Occupational therapists, design teachers and product teams want people with healthy hands to feel what arthritis does to everyday tasks. They need an arthritis empathy glove for the right hand. It should make closing the hand hard work, pull the digits back open, and still let the wearer try to grip a cup or hold a pen.

Sessions last about half an hour, in dry indoor rooms, often far from a socket, and one glove passes between several people in a day. The session leader must be able to change the resistance while the glove is worn, and to take it off all five digits with one action if a wearer is in discomfort. The wrist must stay free, so that only the digits feel stiff.

The research team wants the hand covering made to its own pattern, so that later sets match the first whatever the market sells.

| Need | Target or limit |
|---|---|
| Wearer | right hand, size 8 to EN ISO 21420 |
| Resistance at each finger joint, near a fist | 0.1 to 0.35 N m |
| Movement left to the wearer | fingertips to palm; thumb to index fingertip; free wrist |
| Pull that each digit's resistance must hold | 40 N for one minute |
| Force to release all digits | 20 N at most |
| Misuse force on the release | 100 N |
| Mass | 100 g at most |
| Middle fingertip to rear edge | 250 mm at most |
| Volume | 10 a year |
| Cost to make | 1,000 US dollars each, tooling spread over five years |

The designer's answer:

## What a stiff hand asks for

A finger's three joints bend through about 90, 100 and 70°, together 260° or 4.5 rad. Anything that runs over the back of the finger, about 12 mm from the joint centres, must therefore lengthen by 4.5 × 12 = 54 mm. To resist with 0.1 to 0.35 N m at that lever it must pull 8 to 29 N. I take 20 N a digit in a fist, so 100 N for five, and 40 N as the proof load of each.

## Where the resistance comes from

| Option | For | Against |
|---|---|---|
| Geared motors and tendons | resistance can be programmed | five motors of 10 g and a 30 g battery leave 20 g for everything else |
| Spring strips along the fingers | no cords to route | stiffness is fixed by thickness, so it can't be reset from one place |
| Elastic cords over the back | light, no supply, set by length | pull rises as the hand closes |

Cords win. The wearer's own joints are the hinges. One cord loads every joint of its digit and opens it again.

I choose 4 mm light shock cord: 9 to 14 N at 30% stretch, 14 to 20 N at 100%, and 125% at most. A long finger's cord is 99 to 109 mm from buckle to knot. Set to 15% with the hand flat, the shortest is 99/1.15 = 86 mm slack, and in full bend reaches (99 + 54)/86, or 78% stretch. The little finger's 70 mm cord reaches 104%, the thumb's 85 mm cord 83%. At 12 to 20 N and 12 mm, a finger joint feels 0.14 to 0.24 N m.

## One release for five cords

Five separate cord locks would tune each digit well, but freeing the hand would take five actions. One cam buckle clamps all five. Five cords need 20 mm side by side, and a stock buckle for 25 mm webbing has a 26 mm throat.

The cords enter under the toothed seat, turn 155° round its lip, and come forward between seat and cam. The lip matters. I estimate 20 N of hold at the nip for one cord pulled alone; friction of 0.3 round the lip multiplies it by e^(0.3 × 2.7) = 2.25, to 45 N. Pressing the pad lifts the cam: 184 N mm of spring torque at 12 mm is 15 N, before any drag of taut cords on the cam.

The buckle sits on the back of the hand, ahead of the wrist, so the working cords don't cross it.

## Holding 100 N on a soft hand

Sewn to the knit alone, the buckle would drag the glove toward the fingers. A 20 mm webbing strap takes the pull round the wrist instead. Ten turns of waxed thread lash the buckle's rear bar to it, 10 N a turn. The strap is sewn to the glove over the back only, so the knit can open for the hand, and it closes with hook and loop on the palm side.

## Rings and guides

A loop sewn to a fingertip would pull the knit at one spot. A ring glued round the tip spreads the load: on a long finger a 20 mm bore, 6 mm long, less the cord's notch, gives about 350 mm², so 40 N is 0.11 MPa. The cord lies in a 4.2 mm notch, and its 7 mm knot can't follow.

On each first phalanx an arch keeps the cord central in a 5 mm slot between two lugs. It is open below, so the finger's underside stays soft. The thumb's arch has taller lugs, 6.5 mm against 4, and wraps past the thumb's widest line.

The thumb's cord must turn 50° toward the buckle. A thread tack holds it there and bears 2 × 20 × sin 25° = 17 N.

## A covering to our own pattern

An altered work glove would be far cheaper and would take the same rings and guides, but its pattern belongs to someone else. A seamless glove needs a glove knitting machine, which the workshop lacks. So I heat-set 0.8 mm stretch knit over formers and flatlock the panels: a body, five roots, four sleeves and five stalls.

Fifteen panels could mean fifteen formers. The cost aim decides here: index, middle and ring share one sleeve and one stall, which leaves eleven. They share their tip rings and guides too.

## Materials and processes for ten a year

| Piece | Material | Process, and what it asks |
|---|---|---|
| Body, roots, sleeves | stretch nylon knit | heat-set over a former, trimmed straight |
| Stalls | the same, faced with polyurethane for grip | as above |
| Tip rings, guides | 6 mm MDF | laser-cut; flat profiles, 0.6 mm corners |
| Cuff | rib-knit tube, edge overlocked | bought |
| Buckle | plated die-cast zinc, steel pin and spring | bought assembled |
| Cords | 4 mm shock cord | bought, cut and knotted |
| Strap and closure | polypropylene webbing, hook and loop | bought, sewn |

A hundred rings and guides a year don't pay for moulds. Laser-cut MDF needs no tooling and glues well raw. It swells when wet. The rooms are dry, but several people wear the glove in a day, and raw MDF can't be cleaned wet. Before release it must be sealed, which the model doesn't show yet, and a way to clean the whole glove between wearers worked out.

## Putting it together, and mending it

1. Sew cuff, roots, sleeves and stalls to the body.
2. Sew the tapes to the strap, lash on the buckle, and seal the lashing's knot with hot melt.
3. Sew the strap to the back, and add the thumb's tack.
4. With the glove on a hand, glue on guides, then rings, with flexible polyurethane adhesive.
5. Knot each cord at its ring and seal the knot.
6. Lay the cords in the guides' slots and pass the thumb's through its tack. Press the pad, thread the cords round the lip, let go, and even out the tension. Three tails tuck under the cuff, the ring finger's lies on the forearm beside the cuff's edge, and the thumb's loops back under the buckle.

To replace a cord, press the pad, cut off its knot and thread a new one.

## Check against the brief

| Target | Verdict |
|---|---|
| Size 8 right hand | to be tested on wearers; panels are shaped for it |
| 0.1 to 0.35 N m | missed while a cord can be set too tight, to 0.54 or more; with the cords set to 15%, to be tested: 0.14 to 0.24 at a 12 mm lever, 0.11 to 0.30 if levers run from 9 to 15 mm |
| Fist, pinch, free wrist | to be tested on wearers, with a cup and a pen too; the layout allows all three, with the fist spread |
| 40 N on each digit | to be tested; the buckle's estimated 45 N leaves little margin, and if a cord slips, a buckle with more grip must be found |
| Release at 20 N | to be tested in a fist; 15 N against the spring, and the taut cords' share must be worked out |
| 100 N on the release | to be tested on the bought buckle |
| Resistance changed while worn | to be tested; the leader presses the pad and draws the tails in or lets them out |
| 100 g | to be tested; estimated at about 80 g, nearly half of it buckle |
| 250 mm | met, about 225 mm |
| 10 a year | met; no process needs a larger batch |
| 1,000 dollars | not costed; eleven formers over 50 gloves, parts and labour must be priced before release; shared formers, laser-cut MDF and stock buckle, cuff and cord serve it |

Weak spots still open:

- Rings 26 mm wide on 20 mm fingertips hold the fingers 2 to 16° further apart in a fist.
- Late in its bend, the thumb's ring presses into the pad behind it. If that hurts within half an hour's wear, its rear edge must be cut back.
- The formers weigh heavily on the cost at this volume.

The gravest must be mended before release: nothing marks or stops the cord setting, though the little finger has only 70 − (70 + 54)/2.25 = 15 mm between just taut and the 125% limit, and the buckle could hold an overtight cord at 45 N or more, where 45 × 0.012 is already 0.54 N m at a joint. Before the glove goes out to sessions, each cord's setting must be limited so that no fist stretches it past 125% or loads a joint beyond 0.35 N m, and pressing the pad must still free every digit. A knot in each cord ahead of the buckle would bar an overtight setting, but it wouldn't free the little finger. That finger's guide is about 30 mm from the buckle with the hand flat, and 30 + 1.57 × 12 = 49 mm with the knuckle fully bent, while the released cord must run 54 mm; a 7 mm knot would catch at the guide's 5 mm slot. What has to be worked out, and tried on hands, is a stop that catches at the buckle yet runs freely through the guides and the thumb's tack. The model still lacks any such limit on the cords.

design.py (build123d, millimetres) builds the pieces and their assembly, and ends with product, the parts list, where each made piece names the folder of its shop programs. Part 1 of 2:

FILE: design.py
"""Arthritis right hand, as worn: five shock cords pull the digits straight, and one cam buckle sets their tension."""
import math
from collections import namedtuple
from functools import cache, partial

from build123d import *

# The forearm stands upright, the back of the hand toward -y, the thumb toward -x.

# ---- Glove, size 8 to EN ISO 21420. Inside it is one room up to the webs. With no glove knitting machine at hand, it is not seamless:
# its panels are stretch knit, heat-set over formers and flatlocked edge to edge, one panel over each joint
KNIT = 0.8
BACK = -16  # back of the hand
OVAL = (3.4, 2.6)  # fullness of wrist and forearm, back and palm
# A section is a list of stations from its left edge to its right: (x, z, back, palm)
FORK = [  # where the thumb branches off: its own section, and the palm's
    [(-66, 143.5, 4, 4), (-62.5, 143.5, -4.7, 13), (-55, 145.5, -8.3, 14.5), (-48.5, 150, -6.5, 12.5), (-45, 157.5, 4.5, 4.5)],
    [(-39.5, 160.5, 3, 3), (-36, 154.5, -10.7, 11.5), (-27.5, 153.5, -14, 12), (-19, 152, -15.4, 12), (-11, 151, -15.8, 12), (-4, 150, BACK, 12), (3, 148.5, BACK, 12),
     (9, 147, -15.7, 12), (15, 145, -15, 12), (21, 142.5, -14, 12), (27, 139, -12.3, 12), (32, 135.5, -9.8, 11.5), (36.5, 132, -5.8, 8.8), (38.7, 130, 1.8, 1.8)]]
KNUCKLE_ROW = [(-36.6, 173, 1, 1), (-33.6, 171.5, -7.7, 8.7), (-26, 172, -12.2, 11.3), (-17, 173, -12.8, 11), (-7.5, 173.5, -13, 11), (0.5, 173, -13, 11.4), (7.5, 170, -13, 11.2),
               (13.5, 166.5, -12.8, 11.3), (19.5, 162, -12.5, 11.3), (25, 157, -11.6, 11.3), (29.5, 152.5, -10.6, 11.3), (34, 147.5, -9.2, 11), (38.7, 142.5, -5.6, 8), (41, 140.5, 1.7, 1.7)]
WEBS = [  # where the fingers branch off: a section for each, with a web between neighbours
    [(-35.3, 185.5, 1, 1), (-32.2, 185.5, -6.2, 7.8), (-24.5, 187, -9.5, 10.9), (-16.3, 188, -7.7, 8.8), (-13.5, 193.5, 2, 2)],
    [(-5.8, 198, 2, 2), (-4.5, 191, -7.7, 8.8), (3.8, 190.5, -9.7, 10.9), (9.8, 187.5, -8.3, 9.2), (14.3, 192.5, 2.5, 2.5)],
    [(17.5, 187, 2.5, 2.5), (17.7, 181.5, -7.8, 9.2), (24, 176.5, -9.5, 10.9), (29.3, 171.5, -7.5, 9.1), (33.7, 174, 2.5, 2.5)],
    [(34, 166.8, 2.5, 2.5), (32.3, 162, -6.8, 8.8), (36.3, 155.3, -8.2, 10.6), (41.3, 150, -5, 7.8), (43.3, 147.8, 1.6, 1.6)]]
# A row: (left x, left z, right x, right z, back, palm, how far it has turned oval)
HAND_ROWS = [(-65.3, 133, 36, 120, BACK, 20, 0.3), (-59.7, 123, 32.5, 111.5, BACK, 23, 0.62), (-51.7, 113, 27.5, 104, BACK, 24, 0.85),
             (-42.5, 102.5, 24.5, 97, BACK, 24, 1), (-38.2, 91, 22.8, 89, BACK, 24, 1)]
ARM_ROWS = [(-37, 82, 22, 82, BACK, 24, 1), (-37, 69, 22.5, 69, BACK, 24, 1), (-37.2, 55, 24, 55, BACK, 24.5, 1), (-37.5, 38, 26.6, 38, -16.5, 26, 1),
            (-38.7, 20, 28.4, 20, -17.5, 28, 1), (-39.7, 2, 30, 2, -19, 30, 1), (-40.7, -16, 31.6, -16, -20.5, 32, 1), (-41.7, -34, 33.2, -34, -22, 34, 1)]
# The seams of the hand run in a frame that leans toward the little finger; each panel's sides and ends lie at these places in it
SEAM_LEAN, CUFF_SEAM, KNUCKLE_SEAM = 20, 87, 142
SIDE_SEAMS, INDEX_EDGE = (-114.3, -95.3, -73.5, -48.8, -25.5, -8), -101
ROOT_ENDS = {"thumb": 134.5, "index": 180, "middle": 192.5, "ring": 186, "little": 169.7}  # each digit's root laps into its sleeve, and is sewn there under the guide

# ---- Cuff: a stock rib-knit tube with an overlocked edge
EDGING = 4
CUFF_ROWS = [(-37.4, 84, 22.3, 84, -16.1, 24.1, 1), (-40.4, 80.7, 23.6, 80.7, -17.6, 25.1, 1), (-41.2, 76, 24.3, 76, -19.1, 25.5, 1), (-39.5, 67, 23.5, 67, -20.1, 25.1, 1),
             (-37.8, 56, 24.3, 56, -20.1, 24.8, 1), (-37.6, 45, 25.8, 45, -19.8, 25.4, 1), (-37.8, 34, 27.2, 34, -19.8, 26.6, 1), (-38, 23, 28.6, 23, -19.8, 27.8, 1)]
CUFF_PEAK = [(-34, 47.5), (-28, 54), (-20, 63), (-12.5, 70.5), (-3.5, 74), (8.5, 69), (17.5, 61.5), (23, 54)]  # its edge over the back: (x, z)
CUFF_HEM = [(-37.8, 43), (25.7, 47)]  # its edge over the palm side
SIDE = 4  # y of the wrist's widest line

# ---- Digits. knuckle: the base joint, whose axis slopes by slope; guide: the digit's middle under its guide;
# lean: toward +x; pitch: toward the palm; roll: of the nail toward -x; joints: from the guide to each joint beyond it;
# lift: how far the tip stands bent back and aside; ring: from the end joint to the ring; girth: radius at the guide, the next joint and the ring;
# seams: from the guide to where its sleeve and its stall begin
Digit = namedtuple("Digit", "knuckle slope guide lean pitch roll joints lift ring girth seams")
LONG_FINGER = (10, 0, (12, 36), (22, 0), 5.5, (10.5, 11.2, 10), (-1, 24))
DIGITS = {
    "thumb": Digit((-52.5, 3.5, 138), -16, (-56, 5, 155.3), -19, 18, 28, (15.5,), (31, -6), 4.5, (10.5, 10.7, 10.5), (-1,)),
    "index": Digit((-26, -3, 166), 4, (-24.5, 2, 195), -2, *LONG_FINGER),
    "middle": Digit((-1, -3, 168), 6, (6, 2, 199.5), 11.5, *LONG_FINGER),
    "ring": Digit((18, -3, 160), 12, (28, 2, 184.5), 24, *LONG_FINGER),
    "little": Digit((34, 0, 148.5), 12, (42.5, 2, 161), 54, 5, 0, (8, 20), (22, -13), 5, (9.5, 9.7, 9), (-2.5, 12.3)),
}
FINGERS = ["index", "middle", "ring", "little"]
# A tip: from the ring's middle to its end, how blunt it is, and the share of what its radius loses by which the pad curves up to the nail
TIPS = {"thumb": (20.5, 2.8, -0.2), "index": (19.5, 2.5, 0.4), "little": (19.5, 2.5, 0.4)}
FINGER_WAIST, TIP_SWELL = 0.5, 0.2  # under the guide's radius between the outer joints, and over it where the knit bunches behind the ring

FINGER_RANGES, THUMB_RANGES = (90, 100, 70), (55, 80)  # from the straight digit
# Toward +x, from the hand as drawn. A finger swings so far once the fingers beside it have moved aside.
SPREADS = {"thumb": (-25, 5), "index": (-22, 12), "middle": (-20, 12), "ring": (-12, 18), "little": (-10, 22)}
# Poses, from the hand as drawn: each digit's spread, then its joints. In the fist the fingers close onto the palm, and the rings hold them a little apart.
# In the pinch the tips of thumb and index meet.
FIST = {"thumb": (-8, 10, 70), "index": (-7, 73, 91, 86), "middle": (-5, 77, 97, 90), "ring": (11, 77, 83, 75), "little": (21, 85, 72, 70)}
PINCH = {"thumb": (-8, 3, 20), "index": (0, 22, 47, 72), "middle": (0, 15, 25, 35), "ring": (5, 12, 20, 30), "little": (8, 10, 15, 25)}
FIST_TURN, PINCH_TURN = 20, 69  # of the thumb
SADDLE, SADDLE_TOWARD, THUMB_TURNS = (-30, 6, 108), (-24, 0, 166), 75  # the joint at the thumb's root, and the line about which it turns to face the fingers
KNUCKLE_BALL, KNUCKLE_NECK, PHALANX = 6.5, 6, 9.8  # radii
PALM_CREASE = (15, 143, 17)  # the hollow under the knuckles, into which the fingers close: y, height among the seams, radius
LITTLE_HEEL = (-23, 0, 149, 164)  # among the seams, the flesh at the hand's edge that moves with the little finger
CREASE = (2.5, 11)  # the second phalanx is cut back to so far from its axis, over such a length, where the finger folds
PALM_FLESH = [(-48, 103), (-33, 128), (-34, 150), (-44, 165), (-13, 165), (8, 162), (19, 155), (22, 148), (50, 137.5)]  # (x, z): the palm ends at the knuckles, where the digits' flesh begins
THUMB_FLESH = [(-80, 128), (-46, 137.5), (-45, 156), (-41.5, 156), (-39, 133), (-53, 111)]

# ---- Tip rings and guides. They are raw MDF, as they leave the laser. Inside the knit the rings leave 18.4 for the three long fingers, 16.4 for the little one and 19.4 for the thumb.
MDF = 6
RING_WIDTH = {"index": 26, "little": 26, "thumb": 27}
RING_WALL, RING_CROWN, RING_FLAT = 3, 3, 8.5
CORD_NOTCH = 4.2  # open to the bore
GUIDE_WALL, GUIDE_SLOT, LUG_WIDTH = 4.5, 5, 3
LUG_HEIGHT = {"thumb": 6.5, "index": 4, "little": 4}
GUIDE_FOOT = {"thumb": -3, "index": 5, "little": 5}  # height of the arch's ends over the digit's axis: the thumb's wraps past it
CORNER = 0.6

# ---- Cords: 4 mm light shock cord, 9 to 14 N at 30% stretch, 14 to 20 N at 100%, 125% at most.
# From the buckle's lip to the knot a long finger's cord is 99 to 109 long, the little finger's 70 and the thumb's 85, each set to 15% with the hand flat.
# Fully bent, a finger adds 54 to its cord (78% at most, the little finger's 104%); the thumb, fully turned and bent, adds 50 (83%).
CORD, CORD_TAUT = 4, 3.6
CORD_PULL, CORD_PROOF, THUMB_PRESS = 20, 40, 100  # newtons: a cord in a fist, the test of each anchor, a thumb's full force on the pad
KNOT, KNOT_STUB, KNOT_LEAN, KNOT_GLUE = 7, 7, (45, -22), (6, 3.4, 2.2)
CORD_PLACES = {"thumb": -10.7, "index": -6.6, "middle": 0, "ring": 5.5, "little": 10.6}  # across the buckle's throat
CORD_ENTRIES = {"thumb": (-16, 138.5), "index": (-11, 152), "middle": (2.5, 152), "ring": (13.5, 152), "little": (16.5, 144)}  # (x, z) at the frame
THUMB_TURN, KEEPER, KEEPER_EYE = (-45, 137), 0.7, 3.8  # the tack's thread, and its turn round the cord, which bears 17 N in a fist
KEEPER_RUN = [(-45.5, 135), (-47.5, 130), (-50, 125), (-52, 121)]  # its end, stitched down along the ball of the thumb: (x, z)
KEEPER_START = [(-44.3, 139.2), (-47.5, 140), (-50.5, 142.3), (-53.5, 145)]  # it begins under the cord, beyond the thumb's seam
TAIL_BEND, CORD_STEP = 7.5, 9  # a slack cord's bend round the cam, and the length over which it changes its bend
TAILS = {  # from the lever onward
    "thumb": [(-20.6, -35, 137), (-23.3, -27, 131.5), (-21, -20.5, 126.5), (-14, -17.9, 124.5)],
    "index": [(-3.2, -40, 127), (-0.4, -36, 111), (1.9, -28.5, 93), (0.6, -24.5, 77), (-3, -23, 70.3), (-7.5, -18.3, 68.5), (-12.5, -17, 72)],
    "middle": [(2.5, -40, 127), (5, -37, 111), (6.8, -30.5, 93), (5.4, -26, 76), (0.5, -22.7, 67), (-6, -17.5, 64.8), (-12, -17.2, 66), (-16, -17, 70)],
    "ring": [(7, -40, 127), (8.7, -34, 111), (10, -26.5, 93), (8.3, -23, 77), (6.3, -22.5, 68), (7.3, -18.2, 62), (12.5, -16.3, 57.3), (17.8, -14, 53), (22.2, -10.9, 48.5)],
    "little": [(11.8, -40, 127), (13, -36.5, 111), (13.6, -29.5, 93), (11.2, -26, 77), (6, -26.5, 67), (-1.5, -24, 63.8), (-10, -20, 63), (-16, -17.5, 63.4), (-21, -16.7, 66)],
}

# ---- Cam buckle, a stock unit for 25 mm webbing, about its pin: Y toward the fingers, Z away from the hand
PIN_HEIGHT = 138
FRAME_WIDTH, FRAME_LENGTH, FRAME_WALL, FRAME_EDGE = 30, 44, 2, 0.7
FRAME_FRONT, FRAME_BOW, WALL_FRONT, FRONT_BAR = 13.5, 2.2, 12.6, 9.5  # the bowed front bar, the walls' ends beside it, and where its flat begins
FRAME_REAR = FRAME_FRONT - FRAME_LENGTH
FRAME_TOP, FRAME_BROW, FRAME_SHOULDER, FRAME_RAMP, FRAME_NOSE, FRAME_BLEND = 5, 1, 4, -18, 2, 8  # side wall
REAR_BAR = (6.5, 5)  # wide, and high
THROAT = FRAME_WIDTH - 2 * FRAME_WALL
# The cords run in under the toothed seat, turn 155 degrees round its lip, and come out forward between seat and cam
SEAT_SLOPE, SEAT_DEPTH, SEAT_PLATE, SEAT_LIP = 25, 7.9, 2.4, -2
# The cam is round, its centre ahead of the pin along the seat, so that a pull rolls it shut. Its gap is 2.4 on the cords and 4 pressed open
CAM_RADIUS, CAM_LEAD, CAM_HEEL = 5.5, 1, 5
# The spring's 102 N mm nip each cord with about 17 N. One cord pulled alone, thinned by a tenth while the four others prop the cam, is held at the
# nip to 20 N (friction 0.5 on the teeth), and beyond the lip (friction 0.3) to 45 N.
LEVER_OPENS, LEVER_SHUTS = 40, 15  # from where it rests on the cords
TOOTH_PITCH, TOOTH_DEPTH, CAM_TEETH, SEAT_TEETH = 1.25, 0.4, 11, 5
LEVER_WIDTH, LEVER_TOP = THROAT - 0.4, 5.5
PAD_FRONT, PAD_END, PAD_CORNER = 2.5, -13.7, 0.8
PANELS, PANEL_CORNER = ((0.9, 0.4), (1.9, 0.8)), 1.2  # the pad's two sunk steps: (border, depth)
BORE, PIN, PIN_HEAD, PIN_HEAD_HEIGHT = 3, 2.9, 5, 1
WIRE, COIL_RADIUS, COILS, COIL_PITCH, SPRING_LEG = 1.2, 2.5, 10.5, 1.25, 7
SPRING_WIDTH = COILS * COIL_PITCH
SPRING_SEAT = COIL_RADIUS + WIRE / 2  # the pad's underside and the spring's bar lie this far from the pin
POCKET_WIDTH, POCKET_REAR, POCKET_RADIUS = 15.5, -5, SPRING_SEAT + 0.3
SPRING_BAR = (-SPRING_SEAT / math.tan(math.radians(LEVER_OPENS / 2)), -4.4)  # it bears the spring's leg, and the pad stops on its rear edge

# ---- Wrist strap: 20 mm webbing, edges as (x, z) over the back
WEBBING = 1.3
STRAP_UPPER = [(-48, 97), (-32, 114.5), (-18, 122), (0, 123.5), (16, 120), (34, 100)]
STRAP_LOWER = [(-48, 79), (-32, 88), (-18, 97), (-2, 105.5), (14, 94), (34, 74)]
STRAP_PALM = (83.5, 103.5)  # its edges, and the tapes', over the palm side
STRAP_RISE = [(-48, 0), (-20, 0), (5, 0), (20, 0.8), (34, 4.5)]  # (x, rise) where its upper edge climbs to meet the back's
# It is sewn to the glove over the back only, so that the knit opens for the hand. Of a fist's 70 N along the arm about 25 reach the closure, whose 9 cm2 hold 75.
STRAP_GAP, LOOP_SPAN, HOOK_ROOT, TAPE = (7.5, 9), (-37, 7), (9.5, 22), 1
THREAD, THREAD_WIDTH = 0.4, 0.7
LASHINGS = (-11.9, -10.6, -6.9, -5.2, -3.5, 3.5, 5.2, 6.9, 10.6, 11.9)  # each turn bears 10 N of the cords' 100
GLUE_BEAD, GLUE_HEIGHT = [(-8.2, 105), (-6, 106.7), (-1, 106.4), (3.5, 105.5), (3.5, 102.3), (0, 101.2), (-3.5, 102)], 2.2  # hot melt over the lashing's knot: (x, z)
STITCH = 2.2
STITCH_ROWS = [((-38.5, 105.5), (-31, 113), 3), ((-31, 113), (-19, 119.8), 4), ((-35, 91), (-16.5, 106), 7), ((18, 116.5), (26, 108.5), 3), ((15, 96), (21, 89), 3)]

SEAMS = Rot(0, SEAM_LEAN, 0)
SEAT = Rot(0, 0, SEAT_SLOPE)  # in the buckle's side view: x along the seat, y from it toward the pin
LIP = (SEAT * Pos(SEAT_LIP, -SEAT_DEPTH - SEAT_PLATE / 2)).position
FRAME_CHIN = LIP.Y - SEAT_PLATE / 2  # the front of the frame rides on the cords,
FRAME_FOOT = FRAME_CHIN - CORD_TAUT + WEBBING  # and its rear bar on the strap
BUCKLE = Plane((0, BACK - WEBBING + FRAME_FOOT, PIN_HEIGHT), x_dir=(1, 0, 0), z_dir=(0, -1, 0))
ON_BASE = (Align.CENTER, Align.CENTER, Align.MIN)
FAR = 400


# ---- Frames of the digits: z along the digit, -y toward its nail
def guide_place(name):
    d = DIGITS[name]
    return Pos(d.guide) * Rot(0, d.lean, 0) * Rot(-d.pitch, 0, 0) * Rot(0, 0, -d.roll)


def tip_place(name):
    d = DIGITS[name]
    return guide_place(name) * Pos(0, 0, d.joints[-1]) * Rot(*d.lift, 0)


def spot(place, x=0, y=0, z=0):
    return (place * Pos(x, y, z)).position


def axis_of(place, way=(0, 0, 1)):
    return spot(place, *way) - place.position


def knuckle_mark(name):
    """The knuckle's place along its digit, counted from the guide."""
    return spot(guide_place(name).inverse(), *DIGITS[name].knuckle).Z


def joint_spots(name):
    return [Vector(DIGITS[name].knuckle), *(spot(guide_place(name), z=s) for s in DIGITS[name].joints)]


# ---- The glove's skin. A ring of marks runs from a section's left edge over the back, and home along the palm; rings make a cage of quads.
def around(stations):
    return [(x, back, z) for x, z, back, _ in stations] + [(x, palm, z) for x, z, _, palm in stations[-2:0:-1]]


def circle(place, radius):
    return [tuple(spot(place * Rot(0, 0, 45 * k), -radius)) for k in range(8)]


def tube(rings):
    return [(a[k - 1], a[k], b[k], b[k - 1]) for a, b in zip(rings, rings[1:]) for k in range(len(a))]


def cap(ring, rise):
    """The quads that close a tube's far end, with a crown that rises so far."""
    half = len(ring) // 2
    backs, palms = ring[1:half], ring[:half:-1]
    spine = [ring[0], *(tuple((Vector(a) + Vector(b)) / 2 + rise) for a, b in zip(backs[1:-1], palms[1:-1])), ring[half]]
    return [(near[k], near[k + 1], far[k + 1], far[k]) for near, far in ((backs, spine), (spine, palms)) for k in range(half - 2)]


def floor(ring):
    return [quad[::-1] for quad in cap(ring, Vector(0, 0, -MDF))]


def forked(sections):
    """For branches side by side: the ring of their trunk, and the quads of the webs between them."""
    trunk = around([sections[0][0], *(station for section in sections for station in section[1:-1]), sections[-1][-1]])
    rings, webs = [around(section) for section in sections], []
    for a, b in zip(rings, rings[1:]):
        back, edge, palm = a[len(a) // 2 - 1:][:3]
        webs += [(back, b[1], b[0], edge), (edge, b[0], b[-1], palm)]
    return trunk, webs


def laid(row):
    """The fork's section, blended toward an oval and stretched over a row."""
    x0, z0, x1, z1, back, palm, turned = row
    fork, ring = forked(FORK)[0], []
    (left, _, low), (right, _, high), y0, y1 = fork[0], fork[len(fork) // 2], min(y for _, y, _ in fork), max(y for _, y, _ in fork)
    for k, (x, y, z) in enumerate(fork):
        turn = 2 * math.pi * k / len(fork)
        fullness, share = OVAL[turn > math.pi], (x - left) / (right - left)
        reach = (abs(math.cos(turn)) ** fullness + abs(math.sin(turn)) ** fullness) ** (-1 / fullness)
        across = (1 - turned) * share + turned * (1 - reach * math.cos(turn)) / 2
        depth = (1 - turned) * (y - y0) / (y1 - y0) + turned * (1 - reach * math.sin(turn)) / 2
        ring.append((x0 + across * (x1 - x0), back + depth * (palm - back), z0 + across * (z1 - z0) + (1 - turned) * (z - low - share * (high - low))))
    return ring


def smooth(quads, grow=0):
    """The solid whose skin flows through the marks of a closed cage, so much further out (in, if negative): one cubic patch for each quad."""
    fans = {}
    for quad in quads:
        for k in range(4):
            fans.setdefault(quad[k], []).append(quad[k:] + quad[:k])

    def mean(points):
        return sum(points, Vector()) / len(points)

    def inner(a, b, c, d):
        return (poles[a] * len(fans[a]) + (poles[b] + poles[d]) * 2 + poles[c]) / (len(fans[a]) + 5)

    def at(a, toward=None):
        return mean([inner(*quad) for quad in fans[a] if toward in (None, quad[1], quad[3])])

    def through(marks, loose=()):
        nonlocal poles
        poles = marks
        for _ in range(3):
            poles = {a: poles[a] if a in loose else poles[a] + marks[a] - at(a) for a in fans}
        return poles

    webs = {a for quad in quads if sum(len(fans[b]) > 4 for b in quad) > 1 for a in quad}  # these marks only draw the skin toward them
    poles = skin = through({a: Vector(a) for a in fans}, webs)
    normals = through({a: mean([(at(a, b) - at(a)).cross(at(a, d) - at(a)) for _, b, _, d in fan]).normalized() for a, fan in fans.items()})
    poles = {a: skin[a] + normals[a] * grow for a in fans}
    return Solid(Shell([Face.make_bezier_surface([[at(a), at(a, b), at(b, a), at(b)], [at(a, d), inner(a, b, c, d), inner(b, c, d, a), at(b, c)],
                                                  [at(d, a), inner(d, a, b, c), inner(c, d, a, b), at(c, b)], [at(d), at(d, c), at(c, d), at(c)]]) for a, b, c, d in quads]))


def wrist_cage(rows):
    """From the last of the rows up to the thumb's fork."""
    rings = [*map(laid, (HAND_ROWS + rows)[::-1]), forked(FORK)[0]]
    return floor(rings[0]) + tube(rings)


def hand_cage():
    """From the fork over the knuckles and webs, to a stub of each digit that fits inside its sleeve."""
    quads = forked(FORK)[1] + tube([around(FORK[1]), around(KNUCKLE_ROW), forked(WEBS)[0]]) + forked(WEBS)[1]
    for (name, d), section in zip(DIGITS.items(), [FORK[0], *WEBS]):
        rings = [around(section), *(circle(guide_place(name) * Rot(0, 0, d.roll) * Pos(0, 0, d.seams[0] + k * MDF), d.girth[0] - KNIT) for k in range(4))]
        quads += tube(rings) + cap(rings[-1], axis_of(guide_place(name), (0, 0, MDF)))
    return quads


@cache
def glove_form(grow=0):
    """All that the outside of cuff and hand holds; with -KNIT, the room inside."""
    return smooth(wrist_cage(CUFF_ROWS) + hand_cage(), grow)


@cache
def wrist_form(grow=0):
    """The same, as far as the thumb's fork."""
    return smooth(wrist_cage(CUFF_ROWS) + cap(forked(FORK)[0], Vector(0, 0, MDF)), grow)


@cache
def flesh_form():
    """The hand and forearm inside the glove."""
    return smooth(wrist_cage(ARM_ROWS) + hand_cage(), -KNIT)


def dome(radius, length, fullness, rise, turns=(0, 15, 30, 45, 60, 72, 83)):
    """A fingertip's round sections: (place, radius)."""
    rows = [(length * math.sin(a), radius * math.cos(a) ** (2 / fullness)) for a in map(math.radians, turns)]
    return [(Pos(0, rise * (r - radius), s), r) for s, r in rows]


@cache
def digit_form(name, grow=0):
    """A digit's outside, about the middle of its guide."""
    d = DIGITS[name]
    at_guide, at_joint, at_ring = d.girth
    shaft = [(d.joints[0] - 3, at_joint)] if name == "thumb" else [(0.4 * d.joints[1], at_joint), (0.67 * d.joints[1], at_guide - FINGER_WAIST), (0.92 * d.joints[1], at_guide + TIP_SWELL)]
    in_ring = guide_place(name).inverse() * tip_place(name) * Pos(0, 0, d.ring + MDF / 2)
    tip = dome(at_ring, *TIPS[name], (0, 25, 48, 70))
    rings = [*(circle(Pos(0, 0, s), r) for s, r in ((-2 * shaft[0][0], at_guide), (-shaft[0][0], at_guide), (0, at_guide), *shaft)), *(circle(in_ring * place, r) for place, r in tip)]
    crown = spot(in_ring, 0, -TIPS[name][2] * at_ring * 0.7, TIPS[name][0]) - (in_ring * tip[-1][0]).position
    return smooth(floor(rings[0]) + tube(rings) + cap(rings[-1], crown), grow)


def on_form(form, x, z, above=0, side=-1):
    """The point so far above the back of a form, or its palm with side = 1."""
    point, normal = max(form.find_intersection_points(Axis((x, -FAR, z), (0, 1, 0))), key=lambda hit: side * hit[0].Y)
    return point + normal * above


def on_glove(x, z, above):
    return on_form(glove_form(), x, z, above)


# ---- Panels of the glove. Each is trimmed on its former along the sides of a box: (left, right, low, high)
def trim_box(left, right, low, high):
    return Solid.make_box(right - left, FAR / 2, high - low, Plane((left, -FAR / 4, low)))


def panel(form, trim):
    with BuildPart() as knit:
        add(form(0))
        add(trim_box(*trim), mode=Mode.INTERSECT)
        add(form(-KNIT), mode=Mode.SUBTRACT)
    return knit.part


@cache
def seam_form(grow):
    """The glove in the frame of its seams."""
    return glove_form(grow).transform_shape(Matrix(SEAMS.inverse().wrapped.Transformation()))


def body_cut():
    """Back and palm, from the cuff to the knuckles."""
    return seam_form, (SIDE_SEAMS[1], FAR / 4, CUFF_SEAM, KNUCKLE_SEAM)


def root_cut(name):
    """Over a digit's base joint. The index finger's runs round the edge of the hand."""
    left, right = SIDE_SEAMS[list(DIGITS).index(name):][:2]
    return seam_form, (INDEX_EDGE if name == "index" else left, right, CUFF_SEAM if name == "thumb" else KNUCKLE_SEAM, ROOT_ENDS[name])


def sleeve_cut(name="index"):
    """Over a finger's middle joint, from under the guide."""
    return partial(digit_form, name), (-FAR / 4, FAR / 4, *DIGITS[name].seams)


def stall_cut(name="index"):
    """Over the end joint and the tip, in knit that is faced with polyurethane."""
    return partial(digit_form, name), (-FAR / 4, FAR / 4, DIGITS[name].seams[-1], FAR / 4)


def make_glove_body():
    return panel(*body_cut())


def make_root(name):
    return panel(*root_cut(name))


def make_sleeve(name="index"):
    return panel(*sleeve_cut(name))


def make_stall(name="index"):
    return panel(*stall_cut(name))


# ---- Laser-cut MDF
def make_tip_ring(name="index"):
    bore, half = DIGITS[name].girth[2], RING_WIDTH[name] / 2
    crown, sole, facet = bore + CORD_NOTCH + RING_CROWN, bore + RING_WALL, math.tan(math.radians(22.5))
    side = [(RING_FLAT / 2, -crown), (half, -half * facet), (half, sole * (1 + facet) - half), (sole * facet, sole)]
    with BuildPart() as ring:
        with BuildSketch() as face:
            Polygon(*side, *((-x, y) for x, y in side[::-1]), align=None)
            fillet(face.vertices(), CORNER)
            Circle(bore, mode=Mode.SUBTRACT)
            with Locations((0, -bore)):
                SlotOverall(2 * CORD_NOTCH, CORD_NOTCH, rotation=90, mode=Mode.SUBTRACT)
        extrude(amount=MDF)
    return ring.part


def make_guide(name="index"):
    seat = DIGITS[name].girth[0]
    crown, lug = seat + GUIDE_WALL, LUG_HEIGHT[name]
    with BuildPart() as guide:
        with BuildSketch() as face:
            Circle(crown)
            Rectangle(GUIDE_SLOT + 2 * LUG_WIDTH, crown + lug, align=(Align.CENTER, Align.MAX))
            with Locations((0, -crown)):
                Rectangle(GUIDE_SLOT, 2 * lug, align=(Align.CENTER, Align.MAX), mode=Mode.SUBTRACT)
            Circle(seat, mode=Mode.SUBTRACT)
            with Locations((0, -GUIDE_FOOT[name])):
                Rectangle(FAR, FAR, align=(Align.CENTER, Align.MIN), mode=Mode.SUBTRACT)
            fillet(face.vertices(), CORNER)
        extrude(amount=MDF)
    return guide.part


# ---- Cam buckle, die-cast zinc. Side views are drawn in Y and Z.
FLAT_TOP = FRONT_BAR * math.tan(math.radians(SEAT_SLOPE)) - SEAT_DEPTH / math.cos(math.radians(SEAT_SLOPE))  # of the front bar


def frame_side():
    """The side wall's outline. It is raised at the front, so that the cords pass under it."""
    heel = REAR_BAR[1] / 2 - 0.1
    corners = {(WALL_FRONT, FLAT_TOP - SEAT_PLATE - 1): FRAME_NOSE, (WALL_FRONT, FRAME_BROW): FRAME_NOSE, (FRAME_SHOULDER, FRAME_TOP): FRAME_BLEND,
               (-FRAME_SHOULDER, FRAME_TOP): 2 * FRAME_BLEND, (FRAME_REAR, FRAME_FOOT + REAR_BAR[1]): heel, (FRAME_REAR, FRAME_FOOT): heel,
               (FRAME_REAR + REAR_BAR[0], FRAME_FOOT): FRAME_BLEND, (FRAME_RAMP, FRAME_CHIN): FRAME_BLEND, (FRAME_SHOULDER, FRAME_CHIN): FRAME_BLEND}
    with BuildSketch() as side:
        Polygon(*corners, align=None)
        for corner, radius in corners.items():
            fillet(side.vertices().sort_by_distance((*corner, 0))[0], radius)
    return side.sketch


def seat_side():
    with BuildSketch() as side:
        with Locations(SEAT * Pos(SEAT_LIP + FRAME_FRONT / 2, -SEAT_DEPTH - SEAT_PLATE / 2)):
            SlotCenterToCenter(FRAME_FRONT, SEAT_PLATE)
        with Locations((FRONT_BAR, FLAT_TOP)):
            Rectangle(FRAME_FRONT, FRAME_FRONT, align=Align.MIN, mode=Mode.SUBTRACT)
            Rectangle(FRAME_FRONT, SEAT_PLATE, align=(Align.MIN, Align.MAX))
        with Locations(*(SEAT * Pos(CAM_LEAD + (k - SEAT_TEETH // 2 + 0.5) * TOOTH_PITCH, -SEAT_DEPTH) for k in range(SEAT_TEETH))):
            RegularPolygon(TOOTH_DEPTH, 4, mode=Mode.SUBTRACT)
    return side.sketch


def rear_bar_side():
    with BuildSketch() as side:
        with Locations((FRAME_REAR + REAR_BAR[0] / 2, FRAME_FOOT + REAR_BAR[1] / 2)):
            RectangleRounded(*REAR_BAR, FRAME_NOSE)
    return side.sketch


def make_buckle_frame():
    half, shoulder = THROAT / 2, FRAME_FRONT - FRAME_BOW
    with BuildPart() as frame:
        extrude(Plane.YZ * seat_side(), amount=half, both=True)
        with BuildSketch():  # bowed front bar
            with BuildLine():
                ThreePointArc((half, shoulder), (0, FRAME_FRONT), (-half, shoulder))
                Polyline((-half, shoulder), (-half, FRAME_REAR), (half, FRAME_REAR), (half, shoulder))
            make_face()
        extrude(amount=FRAME_LENGTH, both=True, mode=Mode.INTERSECT)
        extrude(Plane.YZ * rear_bar_side(), amount=half, both=True)
        with Locations((0, sum(SPRING_BAR) / 2, -SPRING_SEAT - FRAME_WALL / 2)):
            Box(THROAT, SPRING_BAR[1] - SPRING_BAR[0], FRAME_WALL)
        for way in (1, -1):
            wall = extrude(Plane.YZ.offset(way * half) * frame_side(), amount=FRAME_WALL, dir=(way, 0, 0), mode=Mode.PRIVATE)
            add(wall.fillet(FRAME_EDGE, wall.faces().sort_by(Axis((0, 0, 0), (way, 0, 0)))[-1].edges()))
        Cylinder(BORE / 2, FRAME_WIDTH, rotation=(0, 90, 0), mode=Mode.SUBTRACT)
    return frame.part


def lever_side():
    """Hub, toothed cam and pad."""
    centre = SEAT * Pos(CAM_LEAD, 0)
    brow = math.degrees(math.asin((LEVER_TOP - centre.position.Y) / CAM_RADIUS)) - SEAT_SLOPE
    heel, nose, top = (spot(centre * Rot(0, 0, angle), CAM_RADIUS) for angle in (-90 - CAM_HEEL, 0, brow))
    with BuildSketch() as side:
        with BuildLine():
            ThreePointArc(heel, nose, top)
            Polyline(top, (PAD_END, LEVER_TOP), (PAD_END, SPRING_SEAT), (-SPRING_SEAT, SPRING_SEAT), (-SPRING_SEAT, 0))
            Line(RadiusArc((-SPRING_SEAT, 0), (0, -SPRING_SEAT), -SPRING_SEAT) @ 1, heel)
        make_face()
        fillet(side.vertices().group_by(Axis.X)[0], PAD_CORNER)
        with Locations(centre), PolarLocations(CAM_RADIUS, CAM_TEETH, start_angle=-90 + math.degrees(TOOTH_PITCH / CAM_RADIUS) / 2,
                                               angular_range=math.degrees(CAM_TEETH * TOOTH_PITCH / CAM_RADIUS)):
            RegularPolygon(TOOTH_DEPTH, 4, mode=Mode.SUBTRACT)
    return side.sketch


def make_cam_lever():
    with BuildPart() as lever:
        extrude(Plane.YZ * lever_side(), amount=LEVER_WIDTH / 2, both=True)
        for border, depth in PANELS:
            with BuildSketch(Plane.XY.offset(LEVER_TOP)), Locations((0, (PAD_FRONT + PAD_END) / 2)):
                RectangleRounded(LEVER_WIDTH - 2 * border, PAD_FRONT - PAD_END - 2 * border, PANEL_CORNER)
            extrude(amount=-depth, taper=45, mode=Mode.SUBTRACT)
        with BuildSketch(Plane.YZ):  # the spring's pocket, open to the rear
            Circle(POCKET_RADIUS)
            Polygon((0, POCKET_RADIUS), (POCKET_REAR, POCKET_RADIUS), (POCKET_REAR, -CAM_RADIUS), (CAM_LEAD, -CAM_RADIUS), align=None)
        extrude(amount=POCKET_WIDTH / 2, both=True, mode=Mode.SUBTRACT)
        Cylinder(BORE / 2, LEVER_WIDTH, rotation=(0, 90, 0), mode=Mode.SUBTRACT)
    return lever.part


def make_pivot_pin():
    """Along Z, with a domed head at each end."""
    with BuildPart() as pin:
        Cylinder(PIN_HEAD / 2, FRAME_WIDTH + 2 * PIN_HEAD_HEIGHT)
        fillet(pin.edges().filter_by(GeomType.CIRCLE), FRAME_EDGE)
        Cylinder(PIN_HEAD, FRAME_WIDTH, mode=Mode.SUBTRACT)
        Cylinder(PIN / 2, FRAME_WIDTH)
    return pin.part


def make_lever_spring():
    """About Z, both legs toward -Y. Pressing the pad winds it tighter, by 2 N mm a degree: 102 N mm on the cords, 184 open (15 N on the pad)."""
    with BuildPart() as spring:
        with BuildLine() as path:
            coil = Helix(COIL_PITCH, SPRING_WIDTH, COIL_RADIUS, center=(0, 0, -SPRING_WIDTH / 2))
            leg = Vector(0, -SPRING_LEG, 0)
            Spline(coil @ 0 + leg, coil @ 0 + leg * 0.1, coil @ 0, tangents=((0, 1, 0), coil % 0))
            Spline(coil @ 1, coil @ 1 + leg * 0.1, coil @ 1 + leg, tangents=(coil % 1, (0, -1, 0)))
        for edge in path.edges():
            add(cord_along([edge], WIRE))
    return spring.part


# ---- Cuff and strap, as worn
def band(back_outline, palm_outline):
    """The room behind one outline on the back of the hand, and behind another on the palm."""
    with BuildPart() as room:
        for face, way in ((back_outline, 1), (palm_outline, -1)):
            extrude(Plane.XZ.offset(-SIDE) * face, amount=FAR / 4, dir=(0, -way, 0))
    return room.part


def between(lower, upper):
    """The face between two edges, each given from left to right."""
    with BuildSketch() as face:
        with BuildLine():
            for edge in (lower, upper):
                Spline(*edge)
            for k in (0, -1):
                Line(lower[k], upper[k])
        make_face()
    return face.sketch


def make_cuff():
    top = [(-FAR, FAR), (FAR, FAR)]
    with BuildPart() as cuff:
        add(wrist_form())
        add(SEAMS * trim_box(-FAR / 2, FAR / 2, CUFF_SEAM, FAR), mode=Mode.SUBTRACT)
        add(band(between([CUFF_HEM[0], *CUFF_PEAK, CUFF_HEM[1]], top), between(CUFF_HEM, top)), mode=Mode.INTERSECT)
        add(wrist_form(-KNIT), mode=Mode.SUBTRACT)
    return cuff.part


def cord_along(path, diameter):
    with BuildPart() as cord:
        with BuildSketch(Plane(path[0] @ 0, z_dir=path[0] % 0)):
            Circle(diameter / 2)
        sweep(path=Wire(path))
    return cord.part


def bends_along(run):
    """A run as a chain of tangent arcs, two to each step."""
    count, arcs = round(run.length / CORD_STEP), []
    for k in range(count):
        (a, p), (b, q) = ((run @ t, run % t) for t in (k / count, (k + 1) / count))
        chord, ahead = b - a, (b - a).dot(p + q)
        handle = chord.dot(chord) / (ahead + math.sqrt(ahead ** 2 + 2 * (1 - p.dot(q)) * chord.dot(chord)))
        first = Edge.make_tangent_arc(a, p, (a + b + (p - q) * handle) / 2)
        arcs += [first, Edge.make_tangent_arc(first @ 1, first % 1, b)]
    return arcs


def make_cuff_edging():
    """The overlocked bead along the cuff's edge."""
    (x0, z0), (x1, z1) = CUFF_HEM
    palm = [(x1 + (x0 - x1) * share, z1 + (z0 - z1) * share) for share in (0.07, 0.2, 0.4, 0.6, 0.8, 0.93)]
    run = [Vector(x0, SIDE, z0), *(on_form(wrist_form(), x, z) for x, z in CUFF_PEAK), Vector(x1, SIDE, z1), *(on_form(wrist_form(), x, z, side=1) for x, z in palm)]
    hem = Edge.make_spline([point - Vector(0, 0, EDGING / 3) for point in run], periodic=True)
    with BuildPart() as edging:
        for half in (hem.trim(0, 0.5), hem.trim(0.5, 1)):
            add(cord_along([half], EDGING))
    return edging.part


def palm_patch(span):
    """The room over a stretch of the strap's palm side."""
    return Solid.make_box(span[1] - span[0], FAR, STRAP_PALM[1] - STRAP_PALM[0], Plane((span[0], SIDE, STRAP_PALM[0])))


@cache
def make_wrist_strap():
    lower, upper = [(x, STRAP_PALM[0]) for x, _ in STRAP_RISE], [(x, STRAP_PALM[1] + rise) for x, rise in STRAP_RISE]
    with BuildPart() as strap:
        add(wrist_form(WEBBING))
        add(band(between(STRAP_LOWER, STRAP_UPPER), between(lower, upper)), mode=Mode.INTERSECT)
        add(wrist_form(), mode=Mode.SUBTRACT)
        with Locations((STRAP_GAP[0], SIDE, 0)):
            Box(STRAP_GAP[1] - STRAP_GAP[0], FAR, FAR, align=Align.MIN, mode=Mode.SUBTRACT)
        add(BUCKLE.location * make_lashing(), mode=Mode.SUBTRACT)  # where the needle passes
    return strap.part


def make_loop_tape():
    with BuildPart() as tape:
        add(wrist_form(WEBBING + TAPE))
        add(palm_patch(LOOP_SPAN), mode=Mode.INTERSECT)
        add(wrist_form(WEBBING), mode=Mode.SUBTRACT)
    return tape.part


def make_hook_tape():
    """A tab, doubled where it is sewn to one end of the strap, that reaches over the loop tape on the other."""
    with BuildPart() as tape:
        add(wrist_form(WEBBING + 2 * TAPE))
        add(palm_patch((LOOP_SPAN[0], HOOK_ROOT[1])), mode=Mode.INTERSECT)
        add(wrist_form(WEBBING), mode=Mode.SUBTRACT)
        add(wrist_form(WEBBING + TAPE) & Solid.make_box(FAR, FAR, FAR, Plane((HOOK_ROOT[0] - FAR, SIDE, 0))), mode=Mode.SUBTRACT)
    return tape.part


@cache
def make_lashing():
    """One flat waxed thread. Each turn goes over the frame's rear bar, down through the webbing, along its underside and up through it again."""
    middle, top = FRAME_REAR + REAR_BAR[0] / 2, FRAME_FOOT + REAR_BAR[1]
    with BuildPart() as thread:
        for x in LASHINGS:
            under = BUCKLE.to_local_coords(on_form(wrist_form(), x, PIN_HEIGHT + middle)).Z
            with BuildSketch(Plane.YZ.offset(x)) as turn:
                with Locations((middle, (top + under) / 2)):
                    Rectangle(REAR_BAR[0], top - under)
                fillet(turn.vertices().group_by(Axis.Y)[-1], FRAME_NOSE)
                inside = turn.sketch_local
                offset(amount=THREAD)
                add(inside, mode=Mode.SUBTRACT)
            extrude(amount=THREAD_WIDTH / 2, both=True)
        with Locations((0, FRAME_REAR - THREAD / 2, FRAME_FOOT + THREAD_WIDTH)):  # its way from turn to turn
            Box(2 * max(LASHINGS), THREAD, THREAD_WIDTH)
    return thread.part


def make_glue_bead():
    with BuildPart() as bead:
        with BuildSketch(Plane.XZ.offset(-BACK + GLUE_HEIGHT)):
            with BuildLine():
                Spline(*GLUE_BEAD, periodic=True)
            make_face()
        extrude(amount=-2 * GLUE_HEIGHT)
        fillet(bead.faces().sort_by(Axis.Y)[0].edges(), GLUE_HEIGHT / 3)
        add(wrist_form(), mode=Mode.SUBTRACT)
        add(make_wrist_strap(), mode=Mode.SUBTRACT)
    return bead.part


def make_stitch():
    with BuildPart() as stitch:
        Cylinder(THREAD / 2, STITCH)
    return stitch.part


def stitch_places():
    for start, end, count in STITCH_ROWS:
        for k in range(count):
            a, b = (on_form(wrist_form(WEBBING), *(p + (q - p) * t / count for p, q in zip(start, end))) for t in (k + 0.25, k + 0.75))
            yield Plane((a + b) / 2, z_dir=b - a).location


# ---- Cords. Knots and tails are solid; the stretch between them is under "cables"
def knot_place(name):
    return tip_place(name) * Pos(0, -DIGITS[name].girth[2] - CORD_NOTCH / 2, DIGITS[name].ring + MDF)


def make_cord_knot():
    """The cord in the ring's notch, and its overhand knot on the ring's front face, sealed with hot melt"""
    middle = (0, CORD / 2 - KNOT / 2, KNOT / 2 - 0.5)
    with BuildPart() as knot:
        with Locations(middle):
            Sphere(KNOT / 2 - 0.7)
            Torus(KNOT / 2 - CORD_TAUT / 2 + 0.4, CORD_TAUT / 2, rotation=(0, 15, 0))
            Cylinder(CORD_TAUT / 2, KNOT_STUB, rotation=(*KNOT_LEAN, 0), align=ON_BASE)
        with Locations((0, 0, -MDF)):
            Cylinder(CORD / 2, MDF + 2, align=ON_BASE)
        for height, share in ((0, 1), (KNOT_GLUE[2], 0.55)):  # the glue's fillet on the ring
            with BuildSketch(Plane((0, middle[1], height))):
                Ellipse(KNOT_GLUE[0] * share, KNOT_GLUE[1] * share)
        loft()
    return knot.part


def throat_spot(name, side_view):
    """A point of the buckle's side view, in a cord's lane."""
    return spot(BUCKLE.location, CORD_PLACES[name], side_view.X, side_view.Y)


NIP = -(SEAT_DEPTH + CAM_RADIUS) / 2  # the cords' middle, where seat and cam squeeze them
BEHIND_LIP = LIP - Vector(SEAT_DEPTH + SEAT_PLATE / 2 + NIP, 0)


def make_cord_tail(name):
    """From behind the seat's lip, through the nip, round the cam and back over the lever."""
    up, forward = BUCKLE.z_dir, BUCKLE.y_dir * math.cos(math.radians(SEAT_SLOPE)) + BUCKLE.z_dir * math.sin(math.radians(SEAT_SLOPE))
    foot, lip, nip, top = (throat_spot(name, point) for point in (
        BEHIND_LIP, spot(SEAT, SEAT_LIP, NIP), spot(SEAT, CAM_LEAD, NIP), spot(SEAT, CAM_LEAD, NIP + TAIL_BEND) + Vector(TAIL_BEND, 0)))
    away = Vector(TAILS[name][0]) - top
    away = (away - up * away.dot(up)).normalized()
    crest = top + (up + away) * TAIL_BEND
    slack = Edge.make_spline([crest, *TAILS[name]], tangents=[away, Edge.make_three_point_arc(*TAILS[name][-3:]) % 1])
    return cord_along([Edge.make_tangent_arc(foot, up, lip), Edge.make_line(lip, nip), Edge.make_tangent_arc(nip, forward, top),
                       Edge.make_tangent_arc(top, up, crest), *bends_along(slack)], CORD)


def thumb_turn():
    return on_glove(*THUMB_TURN, KEEPER_EYE / 2)


def make_thumb_keeper():
    """A tack of waxed thread over the thumb's cord, which turns it toward the buckle."""
    run, start = ([on_glove(x, z, KEEPER / 3) for x, z in way] for way in (KEEPER_RUN, KEEPER_START))
    foot = on_glove(*THUMB_TURN, 0)
    up = (thumb_turn() - foot).normalized()
    eye = Plane(thumb_turn(), x_dir=up, z_dir=(run[0] - foot).cross(up))
    with BuildPart() as keeper:
        with BuildLine(eye) as tack:
            radius = (KEEPER_EYE + KEEPER) / 2
            ThreePointArc((0, radius), (radius, 0), (0, -radius))
            for side in (radius, -radius):
                Line((0, side), (-KEEPER_EYE / 2 - KEEPER / 3, side))
        add(cord_along([*Wire(tack.edges()).order_edges()], KEEPER))
        for way in (run, start):
            add(cord_along([Edge.make_spline(way)], KEEPER))
    return keeper.part


def cord_way(name):
    """A cord's working length, from the lip of the buckle's seat to the tip ring: (body, point, direction)."""
    d, links, lift = DIGITS[name], link_names(name), CORD_TAUT / 2
    slot_height = d.girth[0] + GUIDE_WALL + lift
    slot = [spot(guide_place(name), 0, -slot_height, s) for s in (-MDF / 2, MDF / 2)]
    ring, x, z = spot(knot_place(name), z=-MDF), *CORD_ENTRIES[name]
    entry = on_glove(x, z, lift)
    behind = throat_spot(name, BEHIND_LIP)
    under = behind - BUCKLE.z_dir * (SEAT_PLATE / 2 + lift)
    way = [("hand", behind), ("hand", under + (entry - under).normalized() * CORD_TAUT * 0.8), ("hand", entry)]
    if name == "thumb":
        way += [("hand", on_glove((x + THUMB_TURN[0]) / 2, (z + THUMB_TURN[1]) / 2, lift)), ("thumb ball", thumb_turn())]
        point = (thumb_turn() + slot[0]) / 2
        way.append((links[0], on_glove(point.X, point.Z, CORD_TAUT * 0.7)))
    else:
        for body, share in (("hand", 0.2), (links[0], 0.55)):  # on each side of the knuckle
            point = entry + (slot[0] - entry) * share
            way.append((body, Vector(point.X, min(point.Y, on_glove(point.X, point.Z, lift).Y), point.Z)))
    way += [(links[0], point) for point in slot]
    if name != "thumb":  # over the middle joint
        reach = spot(guide_place(name).inverse(), *ring).Z - MDF / 2
        way += [(body, slot[1] + (ring - slot[1]) * ((d.joints[0] + s - MDF / 2) / reach)) for body, s in ((links[0], 0), (links[1], 3))]
    way.append((links[-1], ring))
    points = [point for _, point in way]
    return [[body, point, (points[min(k + 1, len(way) - 1)] - points[max(k - 1, 0)]).normalized()] for k, (body, point) in enumerate(way)]


# ---- The hand. Its flesh fills the glove: the palm's up to the knuckles, and the digits', side by side, from there to the webs.
def link_names(name):
    return [f"{name} {link}" for link in (("base", "end") if name == "thumb" else ("base", "middle", "end"))]


def prism(corners):
    """All that lies before and behind an outline of (x, z)."""
    with BuildPart() as room:
        with BuildSketch(Plane.XZ):
            Polygon(*corners, align=None)
        extrude(amount=FAR / 4, both=True)
    return room.part


def metacarpal():
    """The thumb's first bone, from the saddle to its knuckle."""
    run = Vector(DIGITS["thumb"].knuckle) - Vector(SADDLE)
    return Solid.make_cylinder(KNUCKLE_NECK, run.length, Plane(SADDLE, z_dir=run))


def make_hand():
    with BuildPart() as hand:
        add(flesh_form())
        add(prism([(-FAR, 0), (-FAR, PALM_FLESH[0][1]), *PALM_FLESH, (FAR, 0)]), mode=Mode.INTERSECT)
        with Locations(SEAMS * Pos(0, *PALM_CREASE[:2])):
            Cylinder(PALM_CREASE[2], FAR, rotation=(0, 90, 0), mode=Mode.SUBTRACT)
        add(metacarpal(), mode=Mode.SUBTRACT)
        with Locations(SADDLE, *(DIGITS[name].knuckle for name in FINGERS)):
            Sphere(KNUCKLE_BALL, mode=Mode.SUBTRACT)
    return hand.part


def make_knuckle():
    with BuildPart() as ball:
        Sphere(KNUCKLE_BALL)
    return ball.part


def make_thumb_ball():
    with BuildPart() as bone:
        add(flesh_form())
        add(prism(THUMB_FLESH), mode=Mode.INTERSECT)
        add(metacarpal())
        with Locations(DIGITS["thumb"].knuckle):
            Sphere(KNUCKLE_BALL)
        with Locations(SADDLE):
            Sphere(KNUCKLE_BALL, mode=Mode.SUBTRACT)
    return bone.part


def phalanx(length, belly, belly_at, tip=None):
    """Along Z from its joint: a socket, a belly, and the next joint's ball or the fingertip."""
    ball, rim = KNUCKLE_BALL, (KNUCKLE_BALL * math.sin(math.radians(75)), KNUCKLE_BALL * math.cos(math.radians(75)))
    with BuildPart() as bone:
        with BuildSketch(Plane.XZ):
            with BuildLine():
                RadiusArc((0, ball), rim, ball)
                TangentArc((belly, belly_at), rim, tangent=(0, -1))
                if tip:
                    Polyline((belly, belly_at), (0, belly_at), (0, ball))
                else:
                    Spline((belly, belly_at), (ball, length), tangents=((0, 1), (0, 1)))
                    RadiusArc((ball, length), (0, length + ball), -ball)
                    Line((0, length + ball), (0, ball))
            make_face()
        revolve(axis=Axis.Z)
        if tip:
            for place, radius in dome(belly, length - belly_at, *tip):
                with BuildSketch(Pos(0, 0, belly_at) * place):
                    Circle(radius)
            loft()
    return bone.part

def make_first_phalanx(name):
    d = DIGITS[name]
    knuckle, joint = joint_spots(name)[:2]
    shaft = Plane(knuckle, z_dir=joint - knuckle)
    with BuildPart() as bone:
        with Locations(shaft):
            Cylinder(PHALANX, FAR)
        add(guide_place(name) * trim_box(-FAR / 4, FAR / 4, knuckle_mark(name) + KNUCKLE_BALL, min(MDF / 3, d.joints[0] - KNUCKLE_BALL - 2)), mode=Mode.INTERSECT)
        if name == "thumb":
            add(prism(THUMB_FLESH), mode=Mode.SUBTRACT)
        if name == "little":
            add(SEAMS * trim_box(*LITTLE_HEEL))
        with Locations(shaft):
            Cylinder(KNUCKLE_NECK, (joint - knuckle).length, align=ON_BASE)
        add(flesh_form(), mode=Mode.INTERSECT)
        with Locations(joint):
            Sphere(KNUCKLE_BALL)
        with Locations(knuckle):
            Sphere(KNUCKLE_BALL, mode=Mode.SUBTRACT)
    return bone.part


def make_second_phalanx(name="index"):
    near, far = DIGITS[name].joints
    with BuildPart() as bone:
        add(phalanx(far - near, DIGITS[name].girth[0] - FINGER_WAIST - KNIT, (far - near) / 2))
        with Locations((0, CREASE[0], 0)):
            Box(FAR, FAR, CREASE[1], align=(Align.CENTER, Align.MIN, Align.MIN), mode=Mode.SUBTRACT)
    return bone.part


def make_last_phalanx(name="index"):
    under_ring = DIGITS[name].ring + MDF / 2
    return phalanx(under_ring + TIPS[name][0] - KNIT - 0.3, DIGITS[name].girth[2] - KNIT, under_ring, TIPS[name][1:])


if __name__ == "__main__":
    on_pin = BUCKLE.location * Rot(0, 90, 0)
    second_place = {name: guide_place(name) * Pos(0, 0, DIGITS[name].joints[0]) for name in FINGERS}
    ring_place = {name: tip_place(name) * Pos(0, 0, d.ring) for name, d in DIGITS.items()}
    arch_place = {name: guide_place(name) * Pos(0, 0, -MDF / 2) for name in DIGITS}
    tip_ring, guide, knot, stitch = make_tip_ring(), make_guide(), make_cord_knot(), make_stitch()
    knuckle, second, last, sleeve, stall = make_knuckle(), make_second_phalanx(), make_last_phalanx(), make_sleeve(), make_stall()
    assembly = Compound(children=[
        make_hand(),  # Hand-1
        *[Pos(at) * knuckle for at in (*(DIGITS[name].knuckle for name in FINGERS), SADDLE)],  # Knuckle
        make_thumb_ball(),  # Thumb ball-1
        make_first_phalanx("thumb"),  # Thumb phalanx-1
        make_first_phalanx("index"),  # Index phalanx-1
        make_first_phalanx("middle"),  # Middle phalanx-1
        make_first_phalanx("ring"),  # Ring phalanx-1
        make_first_phalanx("little"),  # Little phalanx-1
        *[second_place[name] * second for name in FINGERS[:3]],  # Second phalanx
        second_place["little"] * make_second_phalanx("little"),  # Short second phalanx-1
        *[tip_place(name) * last for name in FINGERS[:3]],  # Fingertip
        tip_place("little") * make_last_phalanx("little"),  # Little tip-1
        tip_place("thumb") * make_last_phalanx("thumb"),  # Thumb tip-1
        SEAMS * make_glove_body(),  # Glove body-1
        SEAMS * make_root("thumb"),  # Thumb root-1
        SEAMS * make_root("index"),  # Index root-1
        SEAMS * make_root("middle"),  # Middle root-1
        SEAMS * make_root("ring"),  # Ring root-1
        SEAMS * make_root("little"),  # Little root-1
        *[guide_place(name) * sleeve for name in FINGERS[:3]],  # Sleeve
        guide_place("little") * make_sleeve("little"),  # Little sleeve-1
        *[guide_place(name) * stall for name in FINGERS[:3]],  # Stall
        guide_place("little") * make_stall("little"),  # Little stall-1
        guide_place("thumb") * make_stall("thumb"),  # Thumb stall-1
        make_cuff(),  # Cuff-1
        make_cuff_edging(),  # Cuff edging-1
        make_wrist_strap(),  # Wrist strap-1
        make_loop_tape(),  # Loop tape-1
        make_hook_tape(),  # Hook tape-1
        *[place * stitch for place in stitch_places()],  # Stitch
        *[ring_place[name] * tip_ring for name in FINGERS[:3]],  # Tip ring
        ring_place["little"] * make_tip_ring("little"),  # Little ring-1
        ring_place["thumb"] * make_tip_ring("thumb"),  # Thumb ring-1
        *[arch_place[name] * guide for name in FINGERS[:3]],  # Guide
        arch_place["little"] * make_guide("little"),  # Little guide-1
        arch_place["thumb"] * make_guide("thumb"),  # Thumb guide-1
        BUCKLE.location * make_buckle_frame(),  # Buckle frame-1
        BUCKLE.location * make_cam_lever(),  # Cam lever-1
        on_pin * make_pivot_pin(),  # Pivot pin-1
        on_pin * make_lever_spring(),  # Lever spring-1
        BUCKLE.location * make_lashing(),  # Lashing-1
        make_glue_bead(),  # Glue bead-1
        *[knot_place(name) * knot for name in (*FINGERS, "thumb")],  # Cord knot
        make_cord_tail("thumb"),  # Thumb cord tail-1
        make_cord_tail("index"),  # Index cord tail-1
        make_cord_tail("middle"),  # Middle cord tail-1
        make_cord_tail("ring"),  # Ring cord tail-1
        make_cord_tail("little"),  # Little cord tail-1
        make_thumb_keeper(),  # Thumb keeper-1
    ])

    # For each digit and each of its links: the hand's part inside, the knit over it, and what is glued on
    links = {"thumb": [["Thumb phalanx-1", "Thumb root-1", "Thumb guide-1"], ["Thumb tip-1", "Thumb stall-1", "Thumb ring-1", "Cord knot-5"]]}
    for k, name in enumerate(FINGERS[:3], 1):
        title = name.title()
        links[name] = [[f"{title} phalanx-1", f"{title} root-1", f"Guide-{k}"], [f"Second phalanx-{k}", f"Sleeve-{k}"],
                       [f"Fingertip-{k}", f"Stall-{k}", f"Tip ring-{k}", f"Cord knot-{k}"]]
    links["little"] = [["Little phalanx-1", "Little root-1", "Little guide-1"], ["Short second phalanx-1", "Little sleeve-1"],
                       ["Little tip-1", "Little stall-1", "Little ring-1", "Cord knot-4"]]
    wearer = ["Hand-1", *(f"Knuckle-{k + 1}" for k in range(len(DIGITS))), "Thumb ball-1", *(link[0] for digit in links.values() for link in digit)]
    buckle = ["Buckle frame-1", "Cam lever-1", "Pivot pin-1", "Lever spring-1"]
    tails = [f"{name.title()} cord tail-1" for name in DIGITS]
    stitches = [f"Stitch-{k + 1}" for k in range(sum(row[2] for row in STITCH_ROWS))]

    # The digits' hinges are the wearer's joints, held by the wearer's muscles; the glove has no pivot or stop of its own there
    def hinge(name, on, moves, at, axis, span):
        return {"name": name, "type": "hinge", "on": on, "moves": moves, "at": at, "axis": axis, "range": list(span), "holds_by": "hand"}

    bodies = {"hand": ["Hand-1"], "thumb saddle": ["Knuckle-5"], "thumb ball": ["Thumb ball-1", "Thumb keeper-1"]}
    joints = [hinge("thumb turn", "hand", "thumb saddle", SADDLE, (Vector(SADDLE) - Vector(SADDLE_TOWARD)).normalized(), (0, THUMB_TURNS)),
              hinge("thumb spread", "thumb saddle", "thumb ball", SADDLE, (0, 1, 0), SPREADS["thumb"])]
    slings, joins, sewing, sheathing, fitting = [["Glove body-1", "hand", "thumb ball"]], [["Cuff-1", "Glove body-1", "sew"]], [], [], []
    for name, d in DIGITS.items():
        chain, across = ["thumb ball" if name == "thumb" else "hand", *link_names(name)], axis_of(guide_place(name), (-1, 0, 0))
        bent = [d.pitch, *[0] * (len(d.joints) - 1), -d.lift[0]]  # each joint as drawn: the cord holds the tip bent back
        for k, (at, span) in enumerate(zip(joint_spots(name), THUMB_RANGES if name == "thumb" else FINGER_RANGES)):
            flesh, knit, *glued = links[name][k]
            bodies[chain[k + 1]] = [flesh, *glued]
            ends = chain[k:k + 2] if k or name == "thumb" else chain[1::-1]  # a finger's root goes with the finger, and the rest with the link behind
            bodies[ends[0]].append(knit)
            slings.append([knit, *ends])
            axis = across if k else axis_of(Rot(0, d.slope, 0) * Rot(0, 0, -d.roll / 2), (-1, 0, 0))
            joints.append(hinge(chain[k + 1], chain[k], chain[k + 1], at, axis, (min(0, -bent[k]), span - bent[k])))
            if k == 0 and name != "thumb":  # a finger's knuckle bends and spreads
                joints[-1]["moves"], bodies[f"{name} knuckle"] = f"{name} knuckle", [f"Knuckle-{FINGERS.index(name) + 1}"]
                aside = {f"{other} spread": SPREADS[other][FINGERS.index(other) > FINGERS.index(name)] for other in FINGERS if other != name}
                joints.append({**hinge(f"{name} spread", f"{name} knuckle", chain[1], at, (0, 1, 0), SPREADS[name]), "after": aside})
        arch, (_, stall, ring, cord_knot) = links[name][0][2], links[name][-1]
        knitted = ["Glove body-1", *(link[1] for link in links[name])]
        joins += [*([a, b, "sew"] for a, b in zip(knitted, knitted[1:])), [arch, knitted[2], "glue"], [ring, stall, "glue"], [cord_knot, ring, "glue"]]
        sewing += [{"put": [knitted[1]], "from": axis_of(SEAMS, (-1, 0, 0) if name == "thumb" else (0, 0, 1)), "travel": 60}]
        sheathing += [{"put": [copy], "from": axis_of(guide_place(name)), "travel": 20} for copy in knitted[2:]]
        fitting += [{"put": [arch], "from": axis_of(guide_place(name), (0, -1, 0)), "travel": 25},
                    {"put": [ring], "from": axis_of(tip_place(name)), "travel": 30}, {"put": [cord_knot], "in_place": "tied"}]

    def made(names, material, finish):
        return {name: {"folder": name.lower().replace(" ", "_"), "material": material, "finish": finish} for name in names}

    def piece(copy):
        return copy.rpartition("-")[0]

    def pose(angles, turn, closed_by=1):
        """The digits spread, and closed by so much of a pose."""
        return {"thumb turn": closed_by * turn, **{f"{name} spread": angles[name][0] for name in DIGITS},
                **{link: closed_by * angle for name in DIGITS for link, angle in zip(link_names(name), angles[name][1:])}}

    flat = dict.fromkeys(pose(FIST, FIST_TURN), 0)

    rib_cuff = {"bought": "rib-knit cuff, tubular, with overlocked edge", "material": "fabric", "finish": "#1b1a19 fabric"}
    waxed_thread = {"bought": "waxed polyester thread 0.7 mm", "material": "fabric", "finish": "#141414 fabric"}
    cam_buckle = {"bought": "cam buckle 25 mm, die-cast zinc, nickel-plated, with pin and spring", "material": "zinc", "finish": "nickel"}
    shock_cord = {"bought": "elastic shock cord 4 mm, light duty", "material": "rubber NR", "finish": "#141414 fabric"}
    hook_and_loop = {"bought": "hook-and-loop tape 20 mm", "material": "fabric", "finish": "#1c1c1c fabric"}
    product = {
        "name": "Arthritis empathy glove",
        "yearly": 10,
        "pieces": {
            **{piece(copy): {"bought": "posable display hand, right, size 8", "prop": True, "material": "silicone", "finish": "#cf9c80 plastic"} for copy in wearer},
            **made(["Glove body", *(f"{name.title()} root" for name in DIGITS), "Sleeve", "Little sleeve"], "fabric", "#1b1a19 fabric"),
            **made(["Stall", "Little stall", "Thumb stall"], "fabric", "#1b1a19 rubber"),
            "Cuff": rib_cuff,
            "Cuff edging": {**rib_cuff, "finish": "#3f7fb8 fabric"},
            **made(["Tip ring", "Little ring", "Thumb ring", "Guide", "Little guide", "Thumb guide"], "MDF", "#48332a MDF"),  # dark from the laser
            "Buckle frame": cam_buckle,
            "Cam lever": cam_buckle,
            "Pivot pin": {**cam_buckle, "material": "cold-heading steel C10C"},
            "Lever spring": {**cam_buckle, "material": "stainless spring steel 301", "finish": "stainless steel", "flexible": True},
            "Wrist strap": {"bought": "polypropylene webbing 20 mm", "material": "fabric", "finish": "#202020 fabric"},
            "Loop tape": hook_and_loop,
            "Hook tape": hook_and_loop,
            "Stitch": {"bought": "polyester sewing thread", "material": "fabric", "finish": "#8c8c8c fabric"},
            "Lashing": waxed_thread,
            "Glue bead": {"bought": "hot-melt glue", "material": "TPE", "finish": "#a9a9ad plastic"},
            "Cord knot": {**shock_cord, "finish": "#101010 plastic"},
            **{piece(copy): shock_cord for copy in tails},
            "Thumb keeper": waxed_thread,
        },
        "bodies": {**bodies, "lever": ["Cam lever-1"]},
        # The rings and guides are glued with flexible polyurethane adhesive, and the knots sealed with hot melt
        "joins": [*joins, ["Wrist strap-1", "Glove body-1", "sew"], ["Thumb keeper-1", "Thumb root-1", "sew"], ["Thumb keeper-1", "Glove body-1", "sew"],
                  ["Loop tape-1", "Wrist strap-1", "sew"], ["Hook tape-1", "Wrist strap-1", "sew"], *([copy, "Wrist strap-1", "sew"] for copy in stitches),
                  ["Lashing-1", "Wrist strap-1", "sew"], ["Lashing-1", "Buckle frame-1", "tie"], ["Glue bead-1", "Wrist strap-1", "glue"]],
